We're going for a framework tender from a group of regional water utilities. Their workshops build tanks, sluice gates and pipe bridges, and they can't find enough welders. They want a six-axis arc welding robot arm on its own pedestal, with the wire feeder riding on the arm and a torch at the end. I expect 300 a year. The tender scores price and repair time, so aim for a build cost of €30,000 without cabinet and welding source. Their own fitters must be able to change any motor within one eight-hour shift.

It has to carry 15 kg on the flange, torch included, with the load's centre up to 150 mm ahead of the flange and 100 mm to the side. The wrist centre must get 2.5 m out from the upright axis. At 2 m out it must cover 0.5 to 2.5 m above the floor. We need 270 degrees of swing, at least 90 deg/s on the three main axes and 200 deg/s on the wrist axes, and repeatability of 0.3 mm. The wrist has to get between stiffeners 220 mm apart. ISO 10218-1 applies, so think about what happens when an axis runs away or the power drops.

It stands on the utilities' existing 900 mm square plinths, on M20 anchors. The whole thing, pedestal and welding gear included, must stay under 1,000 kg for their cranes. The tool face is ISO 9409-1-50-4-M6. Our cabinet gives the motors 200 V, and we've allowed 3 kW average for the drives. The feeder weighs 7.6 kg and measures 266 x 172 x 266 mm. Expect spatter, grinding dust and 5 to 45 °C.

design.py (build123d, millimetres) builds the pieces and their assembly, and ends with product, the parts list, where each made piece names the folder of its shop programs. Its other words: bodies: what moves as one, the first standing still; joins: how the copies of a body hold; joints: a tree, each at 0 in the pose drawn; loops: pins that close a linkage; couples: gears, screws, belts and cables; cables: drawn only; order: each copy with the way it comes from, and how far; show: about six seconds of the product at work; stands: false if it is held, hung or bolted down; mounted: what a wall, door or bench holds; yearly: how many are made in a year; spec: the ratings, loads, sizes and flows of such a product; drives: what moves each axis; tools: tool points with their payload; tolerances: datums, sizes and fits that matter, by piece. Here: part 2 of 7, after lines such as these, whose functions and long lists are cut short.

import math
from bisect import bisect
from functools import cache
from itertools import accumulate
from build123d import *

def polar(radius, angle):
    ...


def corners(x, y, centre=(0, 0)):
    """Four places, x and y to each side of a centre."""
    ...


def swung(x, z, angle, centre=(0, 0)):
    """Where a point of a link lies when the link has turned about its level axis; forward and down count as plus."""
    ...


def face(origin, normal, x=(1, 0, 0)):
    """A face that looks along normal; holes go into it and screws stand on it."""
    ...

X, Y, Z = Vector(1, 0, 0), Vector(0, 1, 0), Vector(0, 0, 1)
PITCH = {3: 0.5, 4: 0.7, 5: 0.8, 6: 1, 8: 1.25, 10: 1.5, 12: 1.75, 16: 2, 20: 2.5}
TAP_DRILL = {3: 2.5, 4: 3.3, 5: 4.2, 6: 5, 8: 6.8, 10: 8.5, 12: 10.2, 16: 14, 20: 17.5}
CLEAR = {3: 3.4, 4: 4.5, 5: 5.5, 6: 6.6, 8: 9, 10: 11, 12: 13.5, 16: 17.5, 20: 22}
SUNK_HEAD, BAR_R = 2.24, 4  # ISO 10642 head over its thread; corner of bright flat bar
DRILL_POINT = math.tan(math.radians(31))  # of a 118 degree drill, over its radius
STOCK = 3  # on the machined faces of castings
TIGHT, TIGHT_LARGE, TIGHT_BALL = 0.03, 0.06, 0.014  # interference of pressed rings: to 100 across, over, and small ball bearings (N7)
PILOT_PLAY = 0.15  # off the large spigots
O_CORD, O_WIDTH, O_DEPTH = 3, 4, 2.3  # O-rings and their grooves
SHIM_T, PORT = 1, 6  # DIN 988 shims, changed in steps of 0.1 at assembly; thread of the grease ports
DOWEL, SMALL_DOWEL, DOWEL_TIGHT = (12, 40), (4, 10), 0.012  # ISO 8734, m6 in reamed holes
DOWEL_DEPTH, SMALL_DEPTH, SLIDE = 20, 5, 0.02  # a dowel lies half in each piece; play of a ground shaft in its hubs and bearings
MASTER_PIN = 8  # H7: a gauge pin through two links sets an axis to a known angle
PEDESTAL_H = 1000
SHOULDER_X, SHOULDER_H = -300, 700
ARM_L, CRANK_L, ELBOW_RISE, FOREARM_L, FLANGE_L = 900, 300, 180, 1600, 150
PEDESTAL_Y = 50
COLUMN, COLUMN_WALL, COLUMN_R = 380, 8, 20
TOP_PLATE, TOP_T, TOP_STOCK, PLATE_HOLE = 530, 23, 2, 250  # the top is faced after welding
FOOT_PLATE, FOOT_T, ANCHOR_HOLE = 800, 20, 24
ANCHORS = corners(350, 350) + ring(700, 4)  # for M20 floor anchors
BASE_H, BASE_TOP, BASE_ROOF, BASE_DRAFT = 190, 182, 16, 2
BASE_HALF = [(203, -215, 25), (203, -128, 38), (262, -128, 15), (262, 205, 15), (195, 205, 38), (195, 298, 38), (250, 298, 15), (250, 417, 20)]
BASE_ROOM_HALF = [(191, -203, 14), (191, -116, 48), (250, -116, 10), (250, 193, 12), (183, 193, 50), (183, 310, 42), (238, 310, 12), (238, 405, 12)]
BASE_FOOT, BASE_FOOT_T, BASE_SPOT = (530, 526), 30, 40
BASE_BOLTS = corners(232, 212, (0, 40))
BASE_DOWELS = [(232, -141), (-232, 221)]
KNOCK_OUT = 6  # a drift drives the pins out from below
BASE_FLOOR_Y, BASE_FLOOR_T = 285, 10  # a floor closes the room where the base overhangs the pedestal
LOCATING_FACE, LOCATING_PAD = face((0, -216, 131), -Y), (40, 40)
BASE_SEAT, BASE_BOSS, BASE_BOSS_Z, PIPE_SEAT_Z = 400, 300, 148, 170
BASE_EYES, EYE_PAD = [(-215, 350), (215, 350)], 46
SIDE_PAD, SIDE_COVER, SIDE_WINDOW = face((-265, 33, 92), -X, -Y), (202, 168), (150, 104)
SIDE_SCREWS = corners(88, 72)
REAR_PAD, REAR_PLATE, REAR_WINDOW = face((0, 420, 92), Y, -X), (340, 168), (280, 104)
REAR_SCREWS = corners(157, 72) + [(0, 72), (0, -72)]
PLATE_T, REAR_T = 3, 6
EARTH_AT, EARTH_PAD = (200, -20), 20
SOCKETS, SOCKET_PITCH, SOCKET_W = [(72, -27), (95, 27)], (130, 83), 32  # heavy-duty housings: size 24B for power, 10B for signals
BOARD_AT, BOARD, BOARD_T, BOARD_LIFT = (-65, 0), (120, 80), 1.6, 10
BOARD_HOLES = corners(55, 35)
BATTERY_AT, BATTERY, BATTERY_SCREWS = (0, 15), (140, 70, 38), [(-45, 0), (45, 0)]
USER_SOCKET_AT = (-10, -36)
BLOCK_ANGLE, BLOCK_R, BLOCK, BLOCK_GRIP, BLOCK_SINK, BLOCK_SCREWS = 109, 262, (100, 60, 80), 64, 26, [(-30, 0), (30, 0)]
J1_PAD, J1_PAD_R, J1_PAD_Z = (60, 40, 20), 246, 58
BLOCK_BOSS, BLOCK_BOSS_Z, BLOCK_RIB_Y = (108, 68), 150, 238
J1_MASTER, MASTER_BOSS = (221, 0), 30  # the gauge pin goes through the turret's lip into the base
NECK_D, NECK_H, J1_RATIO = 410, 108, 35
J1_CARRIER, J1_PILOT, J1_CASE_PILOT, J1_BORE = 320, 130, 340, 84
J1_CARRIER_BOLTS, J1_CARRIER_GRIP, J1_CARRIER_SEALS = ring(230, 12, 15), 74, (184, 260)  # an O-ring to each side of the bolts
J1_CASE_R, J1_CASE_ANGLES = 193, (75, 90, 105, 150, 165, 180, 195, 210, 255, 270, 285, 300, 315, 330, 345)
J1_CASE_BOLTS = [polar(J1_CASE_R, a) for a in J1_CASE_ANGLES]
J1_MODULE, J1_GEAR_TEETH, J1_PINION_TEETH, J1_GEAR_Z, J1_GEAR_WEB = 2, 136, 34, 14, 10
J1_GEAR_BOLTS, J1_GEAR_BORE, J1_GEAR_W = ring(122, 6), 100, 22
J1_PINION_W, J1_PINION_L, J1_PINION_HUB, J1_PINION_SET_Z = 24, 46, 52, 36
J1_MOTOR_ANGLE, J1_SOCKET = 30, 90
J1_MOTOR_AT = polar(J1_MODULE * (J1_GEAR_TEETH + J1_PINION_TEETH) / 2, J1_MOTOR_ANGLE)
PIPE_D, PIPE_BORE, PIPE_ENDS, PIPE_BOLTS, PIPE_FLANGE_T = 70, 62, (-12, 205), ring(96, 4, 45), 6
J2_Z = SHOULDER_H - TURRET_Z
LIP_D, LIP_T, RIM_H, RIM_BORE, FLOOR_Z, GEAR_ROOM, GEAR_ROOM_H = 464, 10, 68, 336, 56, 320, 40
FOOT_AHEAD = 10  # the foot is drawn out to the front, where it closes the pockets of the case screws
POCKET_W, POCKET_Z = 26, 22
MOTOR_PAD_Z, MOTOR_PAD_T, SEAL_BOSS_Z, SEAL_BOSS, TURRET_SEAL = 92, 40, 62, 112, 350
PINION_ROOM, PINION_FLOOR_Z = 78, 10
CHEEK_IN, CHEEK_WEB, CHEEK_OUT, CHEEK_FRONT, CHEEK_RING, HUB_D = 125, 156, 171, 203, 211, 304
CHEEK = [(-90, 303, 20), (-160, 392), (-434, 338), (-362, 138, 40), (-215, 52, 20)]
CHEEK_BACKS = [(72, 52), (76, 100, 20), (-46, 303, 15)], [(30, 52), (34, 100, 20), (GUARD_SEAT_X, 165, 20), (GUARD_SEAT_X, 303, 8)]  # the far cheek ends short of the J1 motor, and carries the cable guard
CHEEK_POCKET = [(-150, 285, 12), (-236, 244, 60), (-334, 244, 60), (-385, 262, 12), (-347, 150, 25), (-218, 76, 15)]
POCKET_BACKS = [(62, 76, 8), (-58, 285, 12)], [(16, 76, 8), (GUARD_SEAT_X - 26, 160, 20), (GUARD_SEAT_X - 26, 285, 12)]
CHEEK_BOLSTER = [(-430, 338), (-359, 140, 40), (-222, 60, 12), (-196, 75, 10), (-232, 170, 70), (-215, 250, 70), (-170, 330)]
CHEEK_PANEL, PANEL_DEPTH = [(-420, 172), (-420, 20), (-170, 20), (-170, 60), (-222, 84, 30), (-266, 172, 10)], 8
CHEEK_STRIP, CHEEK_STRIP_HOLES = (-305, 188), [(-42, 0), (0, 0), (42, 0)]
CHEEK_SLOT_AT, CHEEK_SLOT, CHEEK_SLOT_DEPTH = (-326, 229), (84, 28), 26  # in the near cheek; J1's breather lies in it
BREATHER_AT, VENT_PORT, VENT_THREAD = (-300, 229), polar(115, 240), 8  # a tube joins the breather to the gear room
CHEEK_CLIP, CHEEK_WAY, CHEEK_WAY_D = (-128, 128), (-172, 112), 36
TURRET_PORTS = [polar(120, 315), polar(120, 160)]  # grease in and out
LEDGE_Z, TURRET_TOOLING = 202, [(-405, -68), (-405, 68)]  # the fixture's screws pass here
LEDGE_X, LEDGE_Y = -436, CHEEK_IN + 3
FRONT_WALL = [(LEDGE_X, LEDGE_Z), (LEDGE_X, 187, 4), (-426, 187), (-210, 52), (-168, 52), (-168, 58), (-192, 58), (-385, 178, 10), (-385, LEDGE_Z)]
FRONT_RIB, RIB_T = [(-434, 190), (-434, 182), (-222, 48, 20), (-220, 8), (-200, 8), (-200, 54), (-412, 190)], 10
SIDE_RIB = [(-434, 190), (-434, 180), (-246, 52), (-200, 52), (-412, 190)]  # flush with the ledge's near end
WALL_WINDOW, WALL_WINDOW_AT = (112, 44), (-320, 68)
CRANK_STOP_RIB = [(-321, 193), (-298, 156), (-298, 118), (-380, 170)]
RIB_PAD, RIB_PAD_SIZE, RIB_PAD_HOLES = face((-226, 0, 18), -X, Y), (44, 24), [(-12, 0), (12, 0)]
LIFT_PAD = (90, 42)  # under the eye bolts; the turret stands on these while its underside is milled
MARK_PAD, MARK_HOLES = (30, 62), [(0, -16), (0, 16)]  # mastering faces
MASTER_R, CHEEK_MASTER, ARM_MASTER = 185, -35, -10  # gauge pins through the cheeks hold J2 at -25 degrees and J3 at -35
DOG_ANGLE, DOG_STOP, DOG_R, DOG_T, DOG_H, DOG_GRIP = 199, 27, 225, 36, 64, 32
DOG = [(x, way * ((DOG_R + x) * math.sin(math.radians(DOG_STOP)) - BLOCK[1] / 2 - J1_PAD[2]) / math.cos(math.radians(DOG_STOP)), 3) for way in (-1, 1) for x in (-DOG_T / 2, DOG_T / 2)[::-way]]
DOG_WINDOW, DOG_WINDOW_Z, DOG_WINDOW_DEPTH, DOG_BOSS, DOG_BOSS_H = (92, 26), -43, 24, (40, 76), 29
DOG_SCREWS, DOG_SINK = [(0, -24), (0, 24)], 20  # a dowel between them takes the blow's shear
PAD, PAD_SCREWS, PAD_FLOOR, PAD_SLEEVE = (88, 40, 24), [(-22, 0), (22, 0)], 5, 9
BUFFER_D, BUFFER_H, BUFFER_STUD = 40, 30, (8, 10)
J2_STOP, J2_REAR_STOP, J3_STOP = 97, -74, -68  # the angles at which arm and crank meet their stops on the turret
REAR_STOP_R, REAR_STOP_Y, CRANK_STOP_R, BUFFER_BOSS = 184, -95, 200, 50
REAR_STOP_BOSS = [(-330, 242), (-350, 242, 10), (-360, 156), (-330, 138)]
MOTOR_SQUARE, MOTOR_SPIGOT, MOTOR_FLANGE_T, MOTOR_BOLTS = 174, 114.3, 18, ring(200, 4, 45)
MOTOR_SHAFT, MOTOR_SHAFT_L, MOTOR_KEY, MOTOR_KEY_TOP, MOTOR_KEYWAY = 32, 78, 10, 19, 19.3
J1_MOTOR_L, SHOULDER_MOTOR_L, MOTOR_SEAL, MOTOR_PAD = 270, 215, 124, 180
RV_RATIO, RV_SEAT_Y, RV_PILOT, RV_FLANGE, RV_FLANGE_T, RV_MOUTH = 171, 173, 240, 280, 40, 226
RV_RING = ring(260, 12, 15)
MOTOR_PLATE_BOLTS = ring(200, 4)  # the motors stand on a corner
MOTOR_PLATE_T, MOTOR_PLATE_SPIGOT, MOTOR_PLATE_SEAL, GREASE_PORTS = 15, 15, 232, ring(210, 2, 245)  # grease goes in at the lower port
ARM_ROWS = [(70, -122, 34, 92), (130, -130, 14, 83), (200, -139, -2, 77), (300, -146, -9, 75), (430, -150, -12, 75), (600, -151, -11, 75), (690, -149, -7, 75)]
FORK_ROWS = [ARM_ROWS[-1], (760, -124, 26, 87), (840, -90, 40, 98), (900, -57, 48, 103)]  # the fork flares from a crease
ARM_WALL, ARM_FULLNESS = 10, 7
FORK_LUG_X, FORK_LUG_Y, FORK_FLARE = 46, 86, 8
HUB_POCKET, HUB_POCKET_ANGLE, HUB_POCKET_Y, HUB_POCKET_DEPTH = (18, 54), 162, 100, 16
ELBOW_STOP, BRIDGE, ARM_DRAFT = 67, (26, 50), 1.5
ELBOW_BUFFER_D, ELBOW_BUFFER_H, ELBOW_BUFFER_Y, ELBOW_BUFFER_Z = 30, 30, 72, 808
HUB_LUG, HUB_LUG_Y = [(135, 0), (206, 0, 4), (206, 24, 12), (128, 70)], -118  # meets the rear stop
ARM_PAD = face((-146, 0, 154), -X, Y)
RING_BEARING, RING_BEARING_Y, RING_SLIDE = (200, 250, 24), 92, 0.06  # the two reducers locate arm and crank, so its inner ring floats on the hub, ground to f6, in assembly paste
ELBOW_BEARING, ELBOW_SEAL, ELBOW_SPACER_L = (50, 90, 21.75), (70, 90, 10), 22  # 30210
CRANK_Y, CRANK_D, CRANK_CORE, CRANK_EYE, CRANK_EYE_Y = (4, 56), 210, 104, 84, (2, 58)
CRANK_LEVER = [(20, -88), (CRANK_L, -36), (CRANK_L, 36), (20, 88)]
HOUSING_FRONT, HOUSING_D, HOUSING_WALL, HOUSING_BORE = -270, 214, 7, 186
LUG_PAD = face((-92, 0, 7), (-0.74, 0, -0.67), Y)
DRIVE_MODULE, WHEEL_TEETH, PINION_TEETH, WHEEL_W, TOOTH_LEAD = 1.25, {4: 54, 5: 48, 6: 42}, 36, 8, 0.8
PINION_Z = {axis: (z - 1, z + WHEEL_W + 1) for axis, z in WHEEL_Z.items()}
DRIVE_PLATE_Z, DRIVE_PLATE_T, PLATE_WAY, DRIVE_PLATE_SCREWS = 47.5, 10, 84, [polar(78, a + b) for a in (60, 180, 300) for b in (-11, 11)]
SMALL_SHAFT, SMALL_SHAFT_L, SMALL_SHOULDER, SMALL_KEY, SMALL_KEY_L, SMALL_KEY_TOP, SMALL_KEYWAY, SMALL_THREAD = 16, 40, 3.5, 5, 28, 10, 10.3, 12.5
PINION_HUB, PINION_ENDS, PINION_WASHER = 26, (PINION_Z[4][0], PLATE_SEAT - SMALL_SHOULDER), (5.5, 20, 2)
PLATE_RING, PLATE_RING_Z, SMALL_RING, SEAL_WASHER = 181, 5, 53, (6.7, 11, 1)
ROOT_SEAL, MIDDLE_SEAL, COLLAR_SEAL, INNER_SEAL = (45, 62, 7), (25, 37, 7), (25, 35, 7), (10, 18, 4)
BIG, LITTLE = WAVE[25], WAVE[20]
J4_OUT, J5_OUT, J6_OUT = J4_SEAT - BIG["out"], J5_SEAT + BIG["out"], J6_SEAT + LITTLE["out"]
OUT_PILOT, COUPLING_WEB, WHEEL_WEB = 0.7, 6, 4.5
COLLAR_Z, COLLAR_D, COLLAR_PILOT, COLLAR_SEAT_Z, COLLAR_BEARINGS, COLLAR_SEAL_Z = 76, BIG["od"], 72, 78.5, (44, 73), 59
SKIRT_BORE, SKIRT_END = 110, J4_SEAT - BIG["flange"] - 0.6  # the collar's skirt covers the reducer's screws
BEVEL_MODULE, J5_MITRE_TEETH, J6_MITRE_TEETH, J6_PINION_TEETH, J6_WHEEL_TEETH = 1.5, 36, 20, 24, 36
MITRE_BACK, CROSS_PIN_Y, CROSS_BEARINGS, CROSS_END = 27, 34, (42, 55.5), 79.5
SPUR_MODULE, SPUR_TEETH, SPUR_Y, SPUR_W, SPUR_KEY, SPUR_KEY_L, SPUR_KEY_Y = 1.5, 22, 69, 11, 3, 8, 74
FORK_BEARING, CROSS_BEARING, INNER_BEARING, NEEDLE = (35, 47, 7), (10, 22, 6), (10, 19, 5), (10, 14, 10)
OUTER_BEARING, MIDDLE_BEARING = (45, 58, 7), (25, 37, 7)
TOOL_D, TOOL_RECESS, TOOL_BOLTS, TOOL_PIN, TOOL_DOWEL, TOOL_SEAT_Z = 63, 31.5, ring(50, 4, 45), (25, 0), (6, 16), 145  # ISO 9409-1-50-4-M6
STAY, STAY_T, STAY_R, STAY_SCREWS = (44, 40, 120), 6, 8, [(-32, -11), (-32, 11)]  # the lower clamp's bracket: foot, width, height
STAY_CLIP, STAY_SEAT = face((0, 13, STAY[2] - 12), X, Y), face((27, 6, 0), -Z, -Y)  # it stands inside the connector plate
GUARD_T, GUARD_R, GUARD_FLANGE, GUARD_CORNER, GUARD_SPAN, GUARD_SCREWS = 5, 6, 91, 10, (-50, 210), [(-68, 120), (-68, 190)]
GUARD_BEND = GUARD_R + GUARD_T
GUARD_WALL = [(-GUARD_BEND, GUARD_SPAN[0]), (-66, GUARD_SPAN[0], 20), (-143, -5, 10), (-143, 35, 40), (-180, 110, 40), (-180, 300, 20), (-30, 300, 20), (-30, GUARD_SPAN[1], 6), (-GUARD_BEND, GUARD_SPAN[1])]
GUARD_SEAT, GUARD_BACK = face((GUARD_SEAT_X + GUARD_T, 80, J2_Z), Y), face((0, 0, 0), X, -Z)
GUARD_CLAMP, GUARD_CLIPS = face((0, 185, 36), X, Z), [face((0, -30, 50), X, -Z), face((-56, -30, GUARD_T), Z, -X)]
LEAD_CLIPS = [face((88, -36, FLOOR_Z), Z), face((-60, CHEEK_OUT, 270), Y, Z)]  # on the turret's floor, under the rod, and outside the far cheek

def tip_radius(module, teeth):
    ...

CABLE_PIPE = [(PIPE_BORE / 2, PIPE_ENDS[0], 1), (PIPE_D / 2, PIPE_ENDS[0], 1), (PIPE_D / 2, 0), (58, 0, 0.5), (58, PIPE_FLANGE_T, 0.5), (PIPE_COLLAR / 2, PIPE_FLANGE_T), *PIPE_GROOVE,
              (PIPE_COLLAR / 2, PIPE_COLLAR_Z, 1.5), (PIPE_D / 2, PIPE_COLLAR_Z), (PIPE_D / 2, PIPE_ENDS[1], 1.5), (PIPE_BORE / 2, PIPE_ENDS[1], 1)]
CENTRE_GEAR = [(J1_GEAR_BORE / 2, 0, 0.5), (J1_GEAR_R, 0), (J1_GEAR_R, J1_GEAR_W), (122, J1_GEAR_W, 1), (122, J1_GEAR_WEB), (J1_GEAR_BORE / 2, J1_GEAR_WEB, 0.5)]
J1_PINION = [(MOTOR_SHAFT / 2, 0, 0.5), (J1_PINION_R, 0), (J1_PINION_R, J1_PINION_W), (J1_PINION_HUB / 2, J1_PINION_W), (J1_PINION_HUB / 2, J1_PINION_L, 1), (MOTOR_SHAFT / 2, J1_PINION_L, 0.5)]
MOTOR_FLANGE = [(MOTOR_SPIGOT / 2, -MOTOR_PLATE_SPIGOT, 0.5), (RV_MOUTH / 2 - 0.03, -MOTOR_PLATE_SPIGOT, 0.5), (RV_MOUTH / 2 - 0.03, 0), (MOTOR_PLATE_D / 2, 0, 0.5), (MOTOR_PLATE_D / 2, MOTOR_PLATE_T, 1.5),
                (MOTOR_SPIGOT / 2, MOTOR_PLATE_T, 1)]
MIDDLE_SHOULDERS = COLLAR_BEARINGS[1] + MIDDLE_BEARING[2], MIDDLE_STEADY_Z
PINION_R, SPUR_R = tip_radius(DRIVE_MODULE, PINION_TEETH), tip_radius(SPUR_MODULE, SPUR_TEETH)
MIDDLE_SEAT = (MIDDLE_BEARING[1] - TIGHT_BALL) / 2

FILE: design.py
def pinion_section(axis):
    (start, end), (front, back), bore, hub = PINION_ENDS, PINION_Z[axis], SMALL_SHAFT / 2, PINION_HUB / 2
    nose = [(hub, start, 0.5), (hub, front)] * (front > start)
    return [(bore, start, 0.3), *nose, (PINION_R, front, TOOTH_LEAD), (PINION_R, back), (hub, back), (hub, end, 0.5), (bore, end, 0.3)]


PLATE_R = (HOUSING_BORE - PILOT_PLAY) / 2
PLATE_GROOVE = [(r, PLATE_RING_Z + way * O_WIDTH / 2) for way in (-1, 1) for r in (HOUSING_BORE / 2 - O_DEPTH, PLATE_R)[::way]]
DRIVE_PLATE = [((INNER_BEARING[1] - TIGHT_BALL) / 2, 0, 0.3), (PLATE_R, 0, 0.5), *PLATE_GROOVE, (PLATE_R, DRIVE_PLATE_T, 1), (0, DRIVE_PLATE_T), (0, 8), (8, 8), (8, 6), ((INNER_BEARING[1] - TIGHT_BALL) / 2, 6)]
COLLAR = [(MIDDLE_SEAT, COLLAR_BEARINGS[0], 0.3), (23.5, COLLAR_BEARINGS[0], 1), (23.5, COLLAR_Z - 4), (COLLAR_PILOT / 2 - 0.02, COLLAR_Z - 4, 0.5), (COLLAR_PILOT / 2 - 0.02, COLLAR_Z), (COLLAR_D / 2, COLLAR_Z, 1.5),
          (COLLAR_D / 2, SKIRT_END), (SKIRT_BORE / 2, SKIRT_END), (SKIRT_BORE / 2, J4_OUT + OUT_PILOT), (BIG["face"] / 2, J4_OUT + OUT_PILOT), (BIG["face"] / 2, J4_OUT), (19.5, J4_OUT), (19.5, MIDDLE_SHOULDERS[0]),
          (MIDDLE_SEAT, MIDDLE_SHOULDERS[0], 0.3), (MIDDLE_SEAT, COLLAR_BEARINGS[1]), (16, COLLAR_BEARINGS[1]),
          (16, COLLAR_SEAL_Z), (COLLAR_SEAL[1] / 2, COLLAR_SEAL_Z), (COLLAR_SEAL[1] / 2, COLLAR_BEARINGS[0] + MIDDLE_BEARING[2], 0.3), (MIDDLE_SEAT, COLLAR_BEARINGS[0] + MIDDLE_BEARING[2])]
CROSS_SHAFTS = {"inner": [(0, 12), (5, 12, 0.3), (5, MITRE_BACK), (6.8, MITRE_BACK), (6.8, CROSS_BEARINGS[0]), (5, CROSS_BEARINGS[0]), (5, CROSS_END, 0.3), (0, CROSS_END)],
                "outer": [(0, 22), (5, 22, 0.3), (5, CROSS_END, 0.3), (0, CROSS_END)]}
CIRCLIP_Y = CROSS_BEARINGS[1] + CROSS_BEARING[2]
GEAR_SPACER = [(5.05, 0), (6.8, 0), (6.8, SPUR_Y - CIRCLIP_Y), (5.05, SPUR_Y - CIRCLIP_Y)]
SPUR_GEAR = [(5, 0, 0.3), (SPUR_R, 0), (SPUR_R, SPUR_W), (5, SPUR_W, 0.3)]
NEEDLE_BORE = NEEDLE[1] - TIGHT_BALL  # N6
IDLER = [(NEEDLE_BORE / 2, 0, 0.3), (SPUR_R, 0), (SPUR_R, SPUR_W), (NEEDLE_BORE / 2, SPUR_W, 0.3)]
TOOL_FLANGE = [(LITTLE["face"] / 2, J6_OUT - OUT_PILOT), (34, J6_OUT - OUT_PILOT), (34, 143, 0.5), (TOOL_D / 2, 143), (TOOL_D / 2, FLANGE_L, 0.5), (TOOL_RECESS / 2, FLANGE_L, 0.5), (TOOL_RECESS / 2, 144),
               (0, 144), (0, J6_OUT + 1.5), (14.5, J6_OUT + 1.5), (14.5, J6_OUT), (LITTLE["face"] / 2, J6_OUT)]


# ======== Features that many pieces share

DOWN = (Align.CENTER, Align.CENTER, Align.MAX)
CUT = Mode.SUBTRACT


def chamfered(section):
    """The corner points of a half section, with its chamfers cut."""
    points = []
    for before, corner, after in zip(section[-1:] + section[:-1], section, section[1:] + section[:1]):
        if len(corner) == 2:
            points.append(corner)
            continue
        for other in (before, after):
            share = corner[2] / math.dist(corner[:2], other[:2])
            points.append(tuple(c + (o - c) * share for c, o in zip(corner[:2], other[:2])))
    return points


def outline(points, *circles):
    """A closed sketch; a third number rounds its corner. circles (x, y, diameter) are added to it."""
    area = sum(a[0] * b[1] - a[1] * b[0] for a, b in zip(points, points[1:] + points[:1]))
    with BuildSketch() as sketch:
        Polygon(*[p[:2] for p in (points if area > 0 else points[::-1])], align=None)
        for p in points:
            if len(p) > 2:
                fillet(sketch.vertices().sort_by_distance((p[0], p[1], 0))[0], p[2])
        for x, y, d in circles:
            with Locations((x, y)):
                Circle(d / 2)
    return sketch.sketch


def oblong(size, radius, centre=(0, 0)):
    with BuildSketch() as sketch:
        with Locations(centre):
            RectangleRounded(size[0], size[1], radius)
    return sketch.sketch


def disc(d, centre=(0, 0)):
    with BuildSketch() as sketch:
        with Locations(centre):
            Circle(d / 2)
    return sketch.sketch


def turn(section, plane=Plane.XY, mode=Mode.ADD):
    """Revolves a half section about the plane's normal."""
    revolve(plane.location * (Plane.XZ * outline(chamfered(section))), Axis(plane.origin, plane.z_dir), mode=mode)


def slab(sketch, start, end, plane=Plane.XY, mode=Mode.ADD, edge=0, taper=0):
    """Extrudes a sketch from start to end along the plane's normal; edge rounds the rim at the end."""
    with BuildPart() as body:
        extrude(Pos(0, 0, start) * sketch, abs(end - start), dir=(0, 0, math.copysign(1, end - start)))
        if taper:
            draft(body.faces().filter_by(Plane.XY, reverse=True), Plane((0, 0, start), z_dir=(0, 0, end - start)), taper)
        if edge:
            fillet(body.faces().filter_by(Plane.XY).sort_by(Axis.Z)[-1 if end > start else 0].edges(), edge)
    add(plane.location * body.part, mode=mode)


def across(sketch, y0, y1, **how):
    """The same for a side view (x, z), from y0 to y1."""
    slab(sketch, -y0, -y1, Plane.XZ, **how)


def drill(plane, places, d, depth):
    with Locations(*seats(plane, places)):
        Cylinder(d / 2, depth, align=DOWN, mode=CUT)


def holes(plane, places, section):
    """Holes of one half section."""
    cutter = revolve(Plane.XZ * outline(section), Axis.Z, mode=Mode.PRIVATE)
    with Locations(*seats(plane, places)):
        add(cutter, mode=CUT)


def tap(plane, places, d, depth, drilled=0):
    """Blind threads, drilled two and a half pitches deeper, or as deep as drilled says."""
    root, drilled = TAP_DRILL[d] / 2, max(drilled, depth + 2.5 * PITCH[d])
    holes(plane, places, [(0, 0), (d / 2, 0), (d / 2, -depth), (root, -depth), (root, -drilled), (0, -drilled)])


def pin_hole(plane, places, d, depth):
    """Blind and reamed; it ends in the drill's point."""
    holes(plane, places, [(0, 0), (d / 2, 0), (d / 2, -depth), (0, -depth - d / 2 * DRILL_POINT)])


def port(plane, places, wall, depth=8):
    """For a grease nipple, relief valve or plug."""
    tap(plane, places, PORT, depth, wall)


def bore(plane, d, depth, at=(0, 0), lead=0.5):
    """A seat with a lead-in at its mouth."""
    turn([(0, 0), (d / 2 + lead, 0), (d / 2, -lead), (d / 2, -depth), (0, -depth)], Plane(seats(plane, [at])[0]), CUT)


def skim(plane, sketch):
    """Takes the stock off a cast face."""
    slab(sketch, 0, STOCK + 2, plane, CUT)


def o_groove(plane, inner, width=O_WIDTH, depth=O_DEPTH):
    turn([(inner / 2, 0), (inner / 2, -depth), (inner / 2 + width, -depth), (inner / 2 + width, 0)], plane, CUT)


def seats(plane, places, lift=0):
    return [plane.location * Pos(x, y, lift) for x, y in places]


def carried(seat, places):
    """A piece's places, on the face that it stands on."""
    return [tuple(hole.position)[:2] for hole in seats(seat, places)]


def level(z, up=1):
    """The face at z that looks up or down; places on it keep their x."""
    return face((0, 0, z), Z * up)


def side(y, out, centre=(0, 0)):
    """The face at y that looks along out * y, about a centre (x, z)."""
    return face((centre[0], y, centre[1]), Y * out)


def flipped(places):
    """The same places, seen from the other side of the piece."""
    return [(x, -y) for x, y in places]


def radial(radius, z, angle=0):
    """The face that a set screw or cross pin enters by."""
    return face((*polar(radius, angle), z), (*polar(1, angle), 0), Z)


def half_tooth(module, teeth, radius):
    """Half the angle that an involute tooth of 20 degrees fills at this radius, less its backlash."""
    pitch, pressure = module * teeth / 2, math.radians(20)
    roll = math.acos(min(pitch * math.cos(pressure) / radius, 1))
    return math.degrees((math.pi / 2 - BACKLASH) / teeth + math.tan(pressure) - pressure - math.tan(roll) + roll)


BACKLASH = 0.05  # of the module, off each tooth


def cut_teeth(module, teeth, z0, z1):
    """Cuts the gaps of a spur gear; a tooth stands on +x."""
    root, tip = module * (teeth - 2.5) / 2, tip_radius(module, teeth) + 0.2
    start = max(root, module * teeth / 2 * math.cos(math.radians(20)))
    radii = [start + (tip - start) * share for share in (0, 0.15, 0.4, 0.7, 1)]
    with BuildSketch() as gaps:
        with BuildLine():
            flanks = [[polar(r, way * (180 / teeth - half_tooth(module, teeth, r))) for r in radii] for way in (-1, 1)]
            feet = [polar(root, way * (180 / teeth - half_tooth(module, teeth, start))) for way in (-1, 1)]
            for flank, foot in zip(flanks, feet):
                Spline(*flank)
                if start > root:
                    Line(foot, flank[0])
            ThreePointArc(feet[0], (root, 0), feet[1])
            Line(flanks[0][-1], flanks[1][-1])
        make_face()
    gap = extrude(Pos(0, 0, z0) * gaps.sketch, z1 - z0, dir=Z, mode=Mode.PRIVATE)
    with PolarLocations(0, teeth, 180 / teeth):
        add(gap, mode=CUT)


def bevel_teeth(teeth, mate, width, back):
    """A straight bevel gear with its apex at the origin; back is the rest of its half section, from the heel to the toe."""
    cone, module = math.atan2(teeth, mate), BEVEL_MODULE
    heel, virtual = module * math.hypot(teeth, mate) / 2, teeth / math.cos(cone)
    toe = 1 - width / heel

    def on_back_cone(height, share=1):
        return (heel * math.sin(cone) + height * math.cos(cone)) * share, (heel * math.cos(cone) - height * math.sin(cone)) * share

    turn([on_back_cone(-1.6 * module, toe), on_back_cone(module, toe), on_back_cone(module), on_back_cone(-1.6 * module), *back])
    profile = []
    for height in (-1.25 * module, -0.6 * module, 0, 0.55 * module, 1.1 * module):
        radius = module * virtual / 2 + height
        along, wide = polar(radius, 180 / virtual - half_tooth(module, virtual, radius) + 0.6 / virtual * 10)
        r, z = on_back_cone(along - module * virtual / 2)
        profile.append((r, wide, z))
    profile += [(r, -wide, z) for r, wide, z in profile[::-1]]
    gap = Solid.make_loft([Wire.make_polygon([Vector(p) * share for p in profile]) for share in (toe - 0.02, 1.04)], ruled=True)
    with PolarLocations(0, teeth, 180 / teeth):
        add(gap, mode=CUT)


def loft_section(x, low, high, half, fullness, slope):
    """The outline at x: low to high along the parting, half to each side of it. Fullness 2 is an ellipse, 7 nearly square; slope is the draft."""
    middle, reach, edges = (low + high) / 2, (high - low) / 2, []
    for depth in (half, -half):
        lean = slope * half
        turns = [k * math.pi / 400 for k in range(401)]
        rise = [abs(math.sin(t)) ** (2 / fullness) if 0 < k < 400 else 0 for k, t in enumerate(turns)]
        fine = [Vector(x, middle + (reach - lean * r) * math.copysign(abs(math.cos(t)) ** (2 / fullness), math.cos(t)), depth * r) for t, r in zip(turns, rise)]
        run = [0, *accumulate((b - a).length for a, b in zip(fine, fine[1:]))]
        spots = [(bisect(run, s := run[-1] * k / 16) - 1, s) for k in range(1, 16)]
        points = [fine[0], *(fine[i] + (fine[i + 1] - fine[i]) * ((s - run[i]) / (run[i + 1] - run[i])) for i, s in spots), fine[-1]]
        ways = [Vector(0, -lean, way * depth).normalized() * (run[-1] / 16) for way in (1, -1)]
        edges.append(Edge.make_spline(points, ways, parameters=list(range(17)), scale=False))
    return Wire(edges)


def even_rows(rows, count):
    """Rows at even steps, on curves that pass through the given ones and never overshoot them."""
    steps = [b[0] - a[0] for a, b in zip(rows, rows[1:])]
    rates = [[(v - u) / h for u, v in zip(a, b)] for a, b, h in zip(rows, rows[1:], steps)]
    slopes = [rates[0], *([2 * p * q / (p + q) if p * q > 0 else 0 for p, q in zip(a, b)] for a, b in zip(rates, rates[1:])), rates[-1]]
    out = []
    for i in range(count):
        s, k = i * sum(steps) / (count - 1), 0
        while k < len(steps) - 1 and s > steps[k]:
            s, k = s - steps[k], k + 1
        t, h = s / steps[k], steps[k]
        out.append([(1 + 2 * t) * (1 - t) ** 2 * a + t * (1 - t) ** 2 * h * p + t * t * (3 - 2 * t) * b + t * t * (t - 1) * h * q
                    for a, b, p, q in zip(rows[k], rows[k + 1], slopes[k], slopes[k + 1])])
    return out


def lofted(rows, plane, wall=0, draft_angle=0, count=20):
    """A smooth body through rows (place, low, high, half width, fullness); with wall, the room inside it."""
    slope = math.tan(math.radians(draft_angle))
    return Solid.make_loft([plane * loft_section(x, low + wall, high - wall, half - wall, n, slope) for x, low, high, half, n in even_rows(rows, count)])


# ======== Pedestal and base


def make_pedestal_foot():
    with BuildPart() as plate:
        slab(oblong((FOOT_PLATE, FOOT_PLATE), 30), 0, FOOT_T)
        drill(level(FOOT_T), ANCHORS, ANCHOR_HOLE, FOOT_T)
        Hole(PLATE_HOLE / 2)
    return plate.part


def make_pedestal_column():
    with BuildPart() as column:
        with BuildSketch():
            RectangleRounded(COLUMN, COLUMN, COLUMN_R)
            RectangleRounded(COLUMN - 2 * COLUMN_WALL, COLUMN - 2 * COLUMN_WALL, COLUMN_R - COLUMN_WALL, mode=CUT)
        extrude(amount=PEDESTAL_H - FOOT_T - TOP_T)
    return column.part


TOP_THREADS, TOP_DOWELS = ([(x, y - PEDESTAL_Y) for x, y in places] for places in (BASE_BOLTS, BASE_DOWELS))


def make_pedestal_top():
    with BuildPart() as plate:
        slab(oblong((TOP_PLATE, TOP_PLATE), 6), 0, TOP_T)
        drill(level(TOP_T), TOP_THREADS, 20, TOP_T)
        pin_hole(level(TOP_T), TOP_DOWELS, DOWEL[0], DOWEL_DEPTH)
        drill(level(TOP_T), TOP_DOWELS, KNOCK_OUT, TOP_T)
        Hole(PLATE_HOLE / 2)
    return plate.part


def mirrored(half):
    return half + [(-x, *rest) for x, *rest in half[::-1]]


def both_sides(half):
    return outline(mirrored(half))


BLOCK_SEAT = Plane(Rot(0, 0, BLOCK_ANGLE) * Pos(BLOCK_R, 0, BASE_H))
J1_PAD_SEATS = [side(way * BLOCK[1] / 2, way, (J1_PAD_R - BLOCK_R, J1_PAD_Z)) for way in (-1, 1)]


@cache
def base_casting():
    with BuildPart() as base:
        slab(both_sides(BASE_HALF), -STOCK, BASE_TOP, edge=7, taper=BASE_DRAFT)
        slab(oblong(BASE_FOOT, 10, (0, 46)), -STOCK, BASE_FOOT_T + 2, edge=4, taper=BASE_DRAFT)
        fillet(base.edges(Select.NEW), 4)
        slab(oblong(SIDE_COVER, 8), -12, 0, SIDE_PAD)
        slab(oblong(REAR_PLATE, 8), -12, 0, REAR_PAD)
        slab(disc(EARTH_PAD, EARTH_AT), -12, 0, REAR_PAD)
        slab(oblong(LOCATING_PAD, 3), -8, STOCK, LOCATING_FACE)
        slab(oblong((270, 32), 13), -9, 10, side(-208, -1, (0, BASE_TOP + 1)), CUT)
        slab(both_sides(BASE_ROOM_HALF), -STOCK, BASE_TOP - BASE_ROOF, mode=CUT, edge=3, taper=BASE_DRAFT)
        turn([(30, BASE_BOSS_Z), (BASE_BOSS / 2, BASE_BOSS_Z), (BASE_BOSS / 2 + 20, BASE_TOP - 14), (BASE_SEAT / 2, BASE_TOP - 4), (BASE_SEAT / 2 - 2, BASE_H + STOCK), (30, BASE_H + STOCK)])
        slab(oblong((2 * BASE_ROOM_HALF[-1][0] + 8, 100), 12, (0, BASE_ROOM_HALF[-1][1] - 48)) + oblong((380, 40), 2, (0, BASE_FLOOR_Y + 20)), -STOCK, BASE_FLOOR_T)
        slab(oblong(BLOCK_BOSS, 10), BLOCK_BOSS_Z - BASE_H, STOCK, BLOCK_SEAT)
        slab(oblong((374, 14), 2, (0, BLOCK_RIB_Y)), BASE_TOP - 10, 120, taper=1)  # carries the stop's moment into the walls
        slab(oblong((300, 16), 2, (0, -192)), BASE_TOP - BASE_ROOF + 0.5, 152, taper=1)  # backs the recess in the front edge
        slab(disc(MASTER_BOSS, J1_MASTER), BASE_TOP - BASE_ROOF, BASE_H + STOCK)
        for place in BASE_EYES:
            slab(disc(EYE_PAD, place), BASE_BOSS_Z, BASE_H + STOCK)
        for way in (-1, 1):  # ribs under the roof
            slab(oblong((504, 12), 2, (0, 20 + way * 115)), BASE_TOP - 10, 116, taper=1)
            slab(oblong((12, 480), 2, (way * 105, 35)), BASE_TOP - 10, 122, taper=1)
        slab(oblong(SIDE_WINDOW, 15), -30, 10, SIDE_PAD, CUT)
        slab(oblong(REAR_WINDOW, 15), -30, 10, REAR_PAD, CUT)
        drill(level(BASE_H + STOCK), [(0, 0)], PIPE_D - 2 * STOCK, 60)
        drill(level(BASE_H + STOCK), [(0, 0)], J1_PILOT - 2 * STOCK, BASE_H - PIPE_SEAT_Z)
    return base.part


def make_base():
    with BuildPart() as base:
        add(base_casting())
        skim(level(0, -1), oblong((900, 900), 10))
        skim(level(BASE_H), oblong((900, 900), 10))
        for x, y in BASE_BOLTS:  # spot faces, open to the edge
            slab(oblong((3 * BASE_SPOT, BASE_SPOT), BASE_SPOT / 2 - 0.01, (x + math.copysign(BASE_SPOT, x), y)), BASE_FOOT_T, BASE_FOOT_T + 5, mode=CUT)
        drill(level(BASE_FOOT_T), BASE_BOLTS, CLEAR[20], BASE_FOOT_T)
        bore(level(BASE_H), J1_PILOT, BASE_H - PIPE_SEAT_Z, lead=1)
        bore(level(PIPE_SEAT_Z), PIPE_D + 0.1, 30)
        tap(level(PIPE_SEAT_Z), PIPE_BOLTS, 5, 12, PIPE_SEAT_Z - BASE_BOSS_Z)
        tap(level(BASE_H), J1_CARRIER_BOLTS + BASE_EYES, 16, 30)
        for seal in J1_CARRIER_SEALS:
            o_groove(level(BASE_H), seal)
        tap(BLOCK_SEAT, BLOCK_SCREWS, 16, 30)
        pin_hole(BLOCK_SEAT, [(0, 0)], DOWEL[0], DOWEL_DEPTH)
        pin_hole(level(BASE_H), [J1_MASTER], MASTER_PIN, 15)
        pin_hole(level(0, -1), flipped(BASE_DOWELS), DOWEL[0], DOWEL_DEPTH + 1)
        skim(LOCATING_FACE, oblong((LOCATING_PAD[0] + 2, LOCATING_PAD[1] + 2), 1))
        tap(SIDE_PAD, SIDE_SCREWS, 6, 9)
        tap(REAR_PAD, REAR_SCREWS + [EARTH_AT], 6, 11)
    return base.part


def make_side_cover():
    with BuildPart() as cover:
        slab(oblong(SIDE_COVER, 8), 0, PLATE_T)
        drill(level(PLATE_T), SIDE_SCREWS, CLEAR[6], PLATE_T)
        drill(level(PLATE_T), [(BATTERY_AT[0] + x, BATTERY_AT[1] + y) for x, y in BATTERY_SCREWS], CLEAR[4], PLATE_T)
        drill(level(PLATE_T), [USER_SOCKET_AT], 20.5, PLATE_T)
    return cover.part


SOCKET_HOLES = [hole for place, pitch in zip(SOCKETS, SOCKET_PITCH) for hole in corners(pitch / 2, SOCKET_W / 2, place)]
BOARD_POSTS = [(BOARD_AT[0] + x, BOARD_AT[1] + y) for x, y in BOARD_HOLES]


def make_connector_plate():
    with BuildPart() as plate:
        slab(oblong(REAR_PLATE, 8), 0, REAR_T)
        for place, pitch in zip(SOCKETS, SOCKET_PITCH):
            slab(oblong((pitch - 17, SOCKET_W + 3), 3, place), 0, REAR_T, mode=CUT)
        drill(level(REAR_T), carried(STAY_SEAT, STAY_SCREWS), 6, REAR_T)
        drill(level(REAR_T), REAR_SCREWS, CLEAR[6], REAR_T)
        drill(level(REAR_T), SOCKET_HOLES, 4, REAR_T)
        drill(level(REAR_T), BOARD_POSTS, 3, REAR_T)
    return plate.part


def make_junction_board():
    with BuildPart() as board:
        with BuildSketch():
            Rectangle(*BOARD)
        extrude(amount=BOARD_T)
        drill(level(BOARD_T), BOARD_HOLES, 3.2, BOARD_T)
    return board.part


def make_stop_block():
    with BuildPart() as block:
        slab(oblong(BLOCK, BAR_R), 0, BLOCK[2])
        drill(level(BLOCK[2]), BLOCK_SCREWS, CLEAR[16], BLOCK[2])
        drill(level(BLOCK[2]), BLOCK_SCREWS, BLOCK_SINK, BLOCK[2] - BLOCK_GRIP)
        pin_hole(level(0, -1), [(0, 0)], DOWEL[0], DOWEL_DEPTH + 1)
        for seat in J1_PAD_SEATS:
            tap(seat, [(0, 0)], BUFFER_STUD[0], BUFFER_STUD[1] + 1)
    return block.part


def make_harness_stay():
    foot, width, height = STAY
    section = [(-foot, 0), (0, 0, STAY_R + STAY_T), (0, height), (-STAY_T, height), (-STAY_T, STAY_T, STAY_R), (-foot, STAY_T)]
    with BuildPart() as stay:
        across(outline(section), -width / 2, width / 2)
        drill(level(STAY_T), STAY_SCREWS, CLEAR[6], STAY_T)
        drill(STAY_CLIP, [(0, 0)], 6, STAY_T)
    return stay.part

# ======== J1 and turret


def make_cable_pipe():
    with BuildPart() as pipe:
        turn(CABLE_PIPE)
        drill(level(PIPE_FLANGE_T), PIPE_BOLTS, CLEAR[5], PIPE_FLANGE_T)
    return pipe.part


def make_centre_gear():
    with BuildPart() as gear:
        turn(CENTRE_GEAR)
        drill(level(J1_GEAR_WEB), J1_GEAR_BOLTS, CLEAR[6], J1_GEAR_WEB)
        cut_teeth(J1_MODULE, J1_GEAR_TEETH, 0, J1_GEAR_W)
    return gear.part


def make_j1_pinion():
    with BuildPart() as pinion:
        turn(J1_PINION)
        keyway(MOTOR_KEY, MOTOR_KEYWAY, J1_PINION_L)
        drill(radial(J1_PINION_HUB / 2, J1_PINION_SET_Z, 180), [(0, 0)], 8, 14)
        cut_teeth(J1_MODULE, J1_PINION_TEETH, 0, J1_PINION_W)
    return pinion.part


J2_CENTRE = (SHOULDER_X, J2_Z)
J1_MOTOR_SEAT = Plane(Pos(*J1_MOTOR_AT, MOTOR_PAD_Z) * Rot(0, 0, J1_MOTOR_ANGLE))
MARK_FACES = [face((SHOULDER_X - HUB_D / 2 - 4, way * 168, J2_Z), -X, Y) for way in (-1, 1)]
EYE_FACES = [face((SHOULDER_X, way * 148, J2_Z + HUB_D / 2 + 4), Z) for way in (-1, 1)]
CHEEK_THREADS = [(side(way * y, way, at), places) for way in (-1, 1) for y, at, places in ((CHEEK_FRONT + 4, CHEEK_STRIP, CHEEK_STRIP_HOLES), (CHEEK_OUT + 6, CHEEK_CLIP, [(0, 0)]))]
DOG_PLANE = Plane(Rot(0, 0, DOG_ANGLE) * Pos(DOG_R, 0, 0))
DOG_PAD, DOG_FRONT = face(DOG_PLANE.origin, -Z, DOG_PLANE.x_dir), face((DOG_T / 2, 0, DOG_WINDOW_Z), X, Y)
BREATHER_SEAT = side(CHEEK_SLOT_DEPTH - CHEEK_FRONT, -1, BREATHER_AT)
VENT_SEATS = [face((BREATHER_AT[0], -CHEEK_WEB, BREATHER_AT[1]), Y, (1, 0, -1)), face((*VENT_PORT, FLOOR_Z), Z, (-2, -1, 0))]
CHEEK_PINS = [side(way * CHEEK_OUT, way, swung(MASTER_R, 0, CHEEK_MASTER, J2_CENTRE)) for way in (-1, 1)]
LANDING_IN, LANDING_OUT = (swung(ARM_PAD.origin.X - PAD[2], ARM_PAD.origin.Z + reach, J2_STOP, J2_CENTRE) for reach in (-22, 6))
ARM_LANDING = [LANDING_IN, LANDING_OUT, (LEDGE_X + 2, LEDGE_Z - 2), (LANDING_IN[0] + 8, LEDGE_Z - 2)]
LEVER_SLOPE = math.degrees(math.atan2(CRANK_LEVER[1][1] - CRANK_LEVER[0][1], CRANK_L - CRANK_LEVER[0][0]))
LEVER_EDGE = CRANK_LEVER[1][1] - (CRANK_L - CRANK_STOP_R) * math.tan(math.radians(LEVER_SLOPE))
CRANK_MID = sum(CRANK_Y) / 2
CRANK_TOUCH, CRANK_PUSH = swung(CRANK_STOP_R, LEVER_EDGE, J3_STOP, J2_CENTRE), swung(0, 1, J3_STOP + LEVER_SLOPE)
TURRET_BUFFERS = [face((SHOULDER_X - BUFFER_H, REAR_STOP_Y, J2_Z - REAR_STOP_R), X, Y),
                  face((CRANK_TOUCH[0], CRANK_MID, CRANK_TOUCH[1]), (CRANK_PUSH[0], 0, CRANK_PUSH[1]), Y).offset(-BUFFER_H)]
GUARD_THREADS = Plane(GUARD_SEAT.location * GUARD_BACK.offset(-GUARD_T).location)


def cheek(k):
    """The near or the far cheek, at +y: a web with an inward rim, a bolster under the reducer's ring, and the ring."""
    with BuildPart() as wall:
        across(outline(CHEEK + CHEEK_BACKS[k]), CHEEK_IN + 1, CHEEK_OUT, edge=6)
        across(outline(CHEEK_POCKET + POCKET_BACKS[k]), CHEEK_IN, CHEEK_WEB, mode=CUT, edge=5)
        across(outline(CHEEK_BOLSTER), CHEEK_OUT - 8, CHEEK_FRONT, edge=5)
        across(outline(CHEEK_PANEL), CHEEK_FRONT, CHEEK_FRONT - PANEL_DEPTH, mode=CUT, edge=4)
        across(oblong((112, 24), 5, CHEEK_STRIP), CHEEK_FRONT - 2, CHEEK_FRONT + 4)
        fillet(wall.edges(Select.NEW), 2)
        across(disc(26, CHEEK_CLIP), CHEEK_OUT - 2, CHEEK_OUT + 6)
        fillet(wall.edges(Select.NEW), 3)
        across(disc(HUB_D, J2_CENTRE), CHEEK_IN, CHEEK_RING, edge=3)
        slab(oblong(MARK_PAD, 6), -12, STOCK, MARK_FACES[1])
        slab(oblong(LIFT_PAD, 12), -12, 0, EYE_FACES[1])
        across(disc(RV_PILOT - 2 * STOCK, J2_CENTRE), CHEEK_IN, CHEEK_RING, mode=CUT)
        across(disc(RV_FLANGE - 2 * STOCK, J2_CENTRE), RV_SEAT_Y + STOCK, CHEEK_RING, mode=CUT)
    return wall.part


@cache
def turret_casting():
    with BuildPart() as turret:
        slab(disc(LIP_D) & oblong((2 * LIP_D, 2 * CHEEK_RING), 1), 1, LIP_T, edge=2)  # flats level with the rings, to lie on while these are bored
        slab(oblong((NECK_D + FOOT_AHEAD, NECK_D), NECK_D / 2 - 0.01, (-FOOT_AHEAD / 2, 0)), LIP_T - 1, RIM_H, edge=5)
        fillet(turret.edges(Select.NEW), 3)
        slab(disc(NECK_D), -STOCK, 1)  # the reducer's seat
        slab(oblong(DOG_BOSS, 6, ((DOG_T - DOG_BOSS[0]) / 2 - 2, 0)), -STOCK, DOG_BOSS_H, DOG_PLANE, edge=5)
        slab(disc(RIM_BORE), RIM_H, FLOOR_Z, mode=CUT, edge=6)
        slab(disc(SEAL_BOSS), FLOOR_Z - 1, SEAL_BOSS_Z + STOCK)
        slab(oblong((MOTOR_PAD, MOTOR_PAD), 16), -MOTOR_PAD_T, STOCK, J1_MOTOR_SEAT)
        slab(disc(100, J1_MOTOR_AT), LIP_T - 1, FLOOR_Z)
        add([cheek(0).mirror(Plane.XZ), cheek(1)])
        across(disc(CHEEK_WAY_D, CHEEK_WAY), -CHEEK_IN, -CHEEK_OUT, mode=CUT)
        across(oblong(CHEEK_SLOT, 10, CHEEK_SLOT_AT), -CHEEK_FRONT, CHEEK_SLOT_DEPTH - CHEEK_FRONT, mode=CUT, taper=3)
        across(outline(FRONT_WALL), -LEDGE_Y, LEDGE_Y)
        slab(oblong(WALL_WINDOW, 20, WALL_WINDOW_AT), FLOOR_Z, LEDGE_Z, mode=CUT)
        across(outline(FRONT_RIB), -RIB_T / 2, RIB_T / 2)
        across(outline(SIDE_RIB), -LEDGE_Y, RIB_T - LEDGE_Y)
        across(outline(ARM_LANDING), -PAD[0] / 2 - 4, PAD[0] / 2 + 4)  # the arm's pad lands here
        across(outline(REAR_STOP_BOSS), -CHEEK_IN - 6, REAR_STOP_Y + BUFFER_BOSS / 2)
        slab(disc(BUFFER_BOSS), -22, 0, TURRET_BUFFERS[1])
        across(outline(CRANK_STOP_RIB), CRANK_MID - RIB_T, CRANK_MID + RIB_T)
        slab(oblong(RIB_PAD_SIZE, 6), -16, 0, RIB_PAD)
        for angle in J1_CASE_ANGLES:  # pockets for the case screws
            reach = 0 if 140 < angle < 220 else 40
            slab(Rot(0, 0, angle) * oblong((POCKET_W + 0.2 + reach, POCKET_W), POCKET_W / 2 - 0.1, (J1_CASE_R + reach / 2, 0)), POCKET_Z, RIM_H + 1, mode=CUT)
        slab(disc(GEAR_ROOM), -STOCK, GEAR_ROOM_H, mode=CUT, edge=6)
        slab(disc(J1_CASE_PILOT - 2 * STOCK), -STOCK, 3, mode=CUT)
        slab(disc(PINION_ROOM, J1_MOTOR_AT), PINION_FLOOR_Z, MOTOR_PAD_Z, mode=CUT)
        slab(disc(MOTOR_SPIGOT - 2 * STOCK, J1_MOTOR_AT), MOTOR_PAD_Z - 16, MOTOR_PAD_Z + STOCK, mode=CUT)
        slab(disc(PIPE_D + 10), GEAR_ROOM_H - 1, SEAL_BOSS_Z + STOCK, mode=CUT)
    return turret.part


def make_turret():
    with BuildPart() as turret:
        add(turret_casting())
        skim(level(0, -1), disc(700))
        bore(level(0, -1), J1_CASE_PILOT, 6, lead=1)
        o_groove(level(0, -1), TURRET_SEAL)
        drill(level(POCKET_Z), J1_CASE_BOLTS, CLEAR[12], POCKET_Z)
        tap(DOG_PAD, DOG_SCREWS, 12, 21)
        pin_hole(DOG_PAD, [(0, 0)], DOWEL[0], DOWEL_DEPTH)
        drill(BREATHER_SEAT, [(0, 0)], VENT_THREAD, CHEEK_FRONT - CHEEK_SLOT_DEPTH - CHEEK_WEB)
        drill(VENT_SEATS[1], [(0, 0)], VENT_THREAD, FLOOR_Z - GEAR_ROOM_H)
        drill(level(LIP_T), [J1_MASTER], MASTER_PIN, LIP_T)
        tap(RIB_PAD, RIB_PAD_HOLES, 6, 8)
        tap(GUARD_THREADS, GUARD_SCREWS, 8, 17)
        for seat in TURRET_BUFFERS:
            tap(seat, [(0, 0)], 8, 12)
        for pin in CHEEK_PINS:
            drill(pin, [(0, 0)], MASTER_PIN, CHEEK_OUT - CHEEK_IN)
        drill(level(LEDGE_Z), TURRET_TOOLING, CLEAR[6], 34)
        port(level(FLOOR_Z), TURRET_PORTS, FLOOR_Z - GEAR_ROOM_H)
        tap(LEAD_CLIPS[0], [(0, 0)], 6, 9.5)
        drill(LEAD_CLIPS[1], [(0, 0)], 6, CHEEK_OUT - CHEEK_WEB)
        skim(level(SEAL_BOSS_Z), disc(SEAL_BOSS + 1))
        bore(level(SEAL_BOSS_Z), ELBOW_SEAL[1], ELBOW_SEAL[2], lead=1)
        skim(J1_MOTOR_SEAT, oblong((MOTOR_PAD + 3, MOTOR_PAD + 3), 10))
        bore(J1_MOTOR_SEAT, MOTOR_SPIGOT, 8, lead=1)
        o_groove(J1_MOTOR_SEAT, MOTOR_SEAL)
        tap(J1_MOTOR_SEAT, MOTOR_BOLTS, 12, 21)
        drill(J1_MOTOR_SEAT, MOTOR_BOLTS[::3], TAP_DRILL[12], MOTOR_PAD_T)  # the outer two run through
        for way, mark, eye in zip((-1, 1), MARK_FACES, EYE_FACES):
            seat = side(way * RV_SEAT_Y, way, J2_CENTRE)
            drill(seat.offset(CHEEK_RING - RV_SEAT_Y), [(0, 0)], RV_FLANGE + 2, CHEEK_RING - RV_SEAT_Y)
            bore(seat, RV_PILOT, RV_SEAT_Y - CHEEK_IN, lead=1)
            tap(seat, RV_RING, 12, 24)
            skim(mark, oblong((MARK_PAD[0] + 2, MARK_PAD[1] + 2), 1))
            tap(mark, MARK_HOLES, 6, 7)
            tap(eye, [(0, 0)], 12, 24)
        for pad, places in CHEEK_THREADS:  # drilled through: they also take the fixture's screws
            tap(pad, places, 8, 13, abs(pad.origin.Y) - CHEEK_WEB)
    return turret.part


def make_stop_dog():
    with BuildPart() as dog:
        slab(outline(DOG), -DOG_H, 0)
        slab(oblong(DOG_WINDOW, 7), -DOG_WINDOW_DEPTH, 0, DOG_FRONT, CUT)
        drill(level(0), DOG_SCREWS, CLEAR[12], DOG_H)
        drill(level(-DOG_H, -1), DOG_SCREWS, DOG_SINK, DOG_H - DOG_GRIP)
        pin_hole(level(0), [(0, 0)], DOWEL[0], DOWEL_DEPTH + 1)
    return dog.part


def make_cable_guard():
    section = [(-GUARD_BEND - 1, 0), (0, 0, GUARD_BEND), (0, GUARD_FLANGE), (-GUARD_T, GUARD_FLANGE), (-GUARD_T, GUARD_T, GUARD_R), (-GUARD_BEND - 1, GUARD_T)]
    with BuildPart() as guard:
        slab(outline(GUARD_WALL), 0, GUARD_T)
        across(outline(section), *GUARD_SPAN)
        fillet(guard.edges().filter_by(Axis.X).group_by(Axis.Z)[-1], GUARD_CORNER)
        drill(GUARD_BACK, GUARD_SCREWS, CLEAR[8], GUARD_T)
        for seat in [GUARD_CLAMP, *GUARD_CLIPS]:
            drill(seat, [(0, 0)], 6, GUARD_T)
    return guard.part


# ======== Shoulder


def make_motor_flange():
    with BuildPart() as flange:
        turn(MOTOR_FLANGE)
        o_groove(level(MOTOR_PLATE_T), MOTOR_SEAL)
        o_groove(level(0, -1), MOTOR_PLATE_SEAL)
        drill(level(MOTOR_PLATE_T), RV_RING, CLEAR[12], MOTOR_PLATE_T)
        tap(level(MOTOR_PLATE_T), MOTOR_PLATE_BOLTS, 12, 20)
        port(level(MOTOR_PLATE_T), GREASE_PORTS, MOTOR_PLATE_T + MOTOR_PLATE_SPIGOT)
    return flange.part


ARM_PLANE = Plane((0, 0, 0), Z, Y)
ELBOW = (0, ARM_L)
LANDING = Plane(Pos(0, 0, ARM_L) * Rot(0, -ELBOW_STOP, 0) * LUG_PAD.offset(PAD[2]).location)
LUG_SEAT_X = FORK_LUG_X - ELBOW_BUFFER_Y * math.tan(math.radians(ARM_DRAFT))
ELBOW_SEATS = [face((LUG_SEAT_X, way * ELBOW_BUFFER_Y, ELBOW_BUFFER_Z), (*polar(1, way * ARM_DRAFT), 0), Z) for way in (-1, 1)]  # as cast, with the draft
HUB_POCKET_FACE = face((polar(HUB_D / 2, HUB_POCKET_ANGLE)[0], HUB_POCKET_Y, polar(HUB_D / 2, HUB_POCKET_ANGLE)[1]), (polar(1, HUB_POCKET_ANGLE)[0], 0, polar(1, HUB_POCKET_ANGLE)[1]), Y)
ARM_PIN = side(HUB_LUG_Y, -1, polar(MASTER_R, ARM_MASTER))
RETAINER_SEAT = side(RING_BEARING_Y + RING_BEARING[2] - 0.1, 1)  # 0.1 under the ring's face


def arm_body(wall=0):
    """Shank and fork; with wall, the room inside them, which ends above the fork's floor."""
    with BuildPart() as body:
        for rows, count in ((ARM_ROWS, 16), (FORK_ROWS[:2], 3) if wall else (FORK_ROWS, 7)):
            add(lofted([(*row, ARM_FULLNESS) for row in rows], ARM_PLANE, wall, ARM_DRAFT, count))
    return body.part
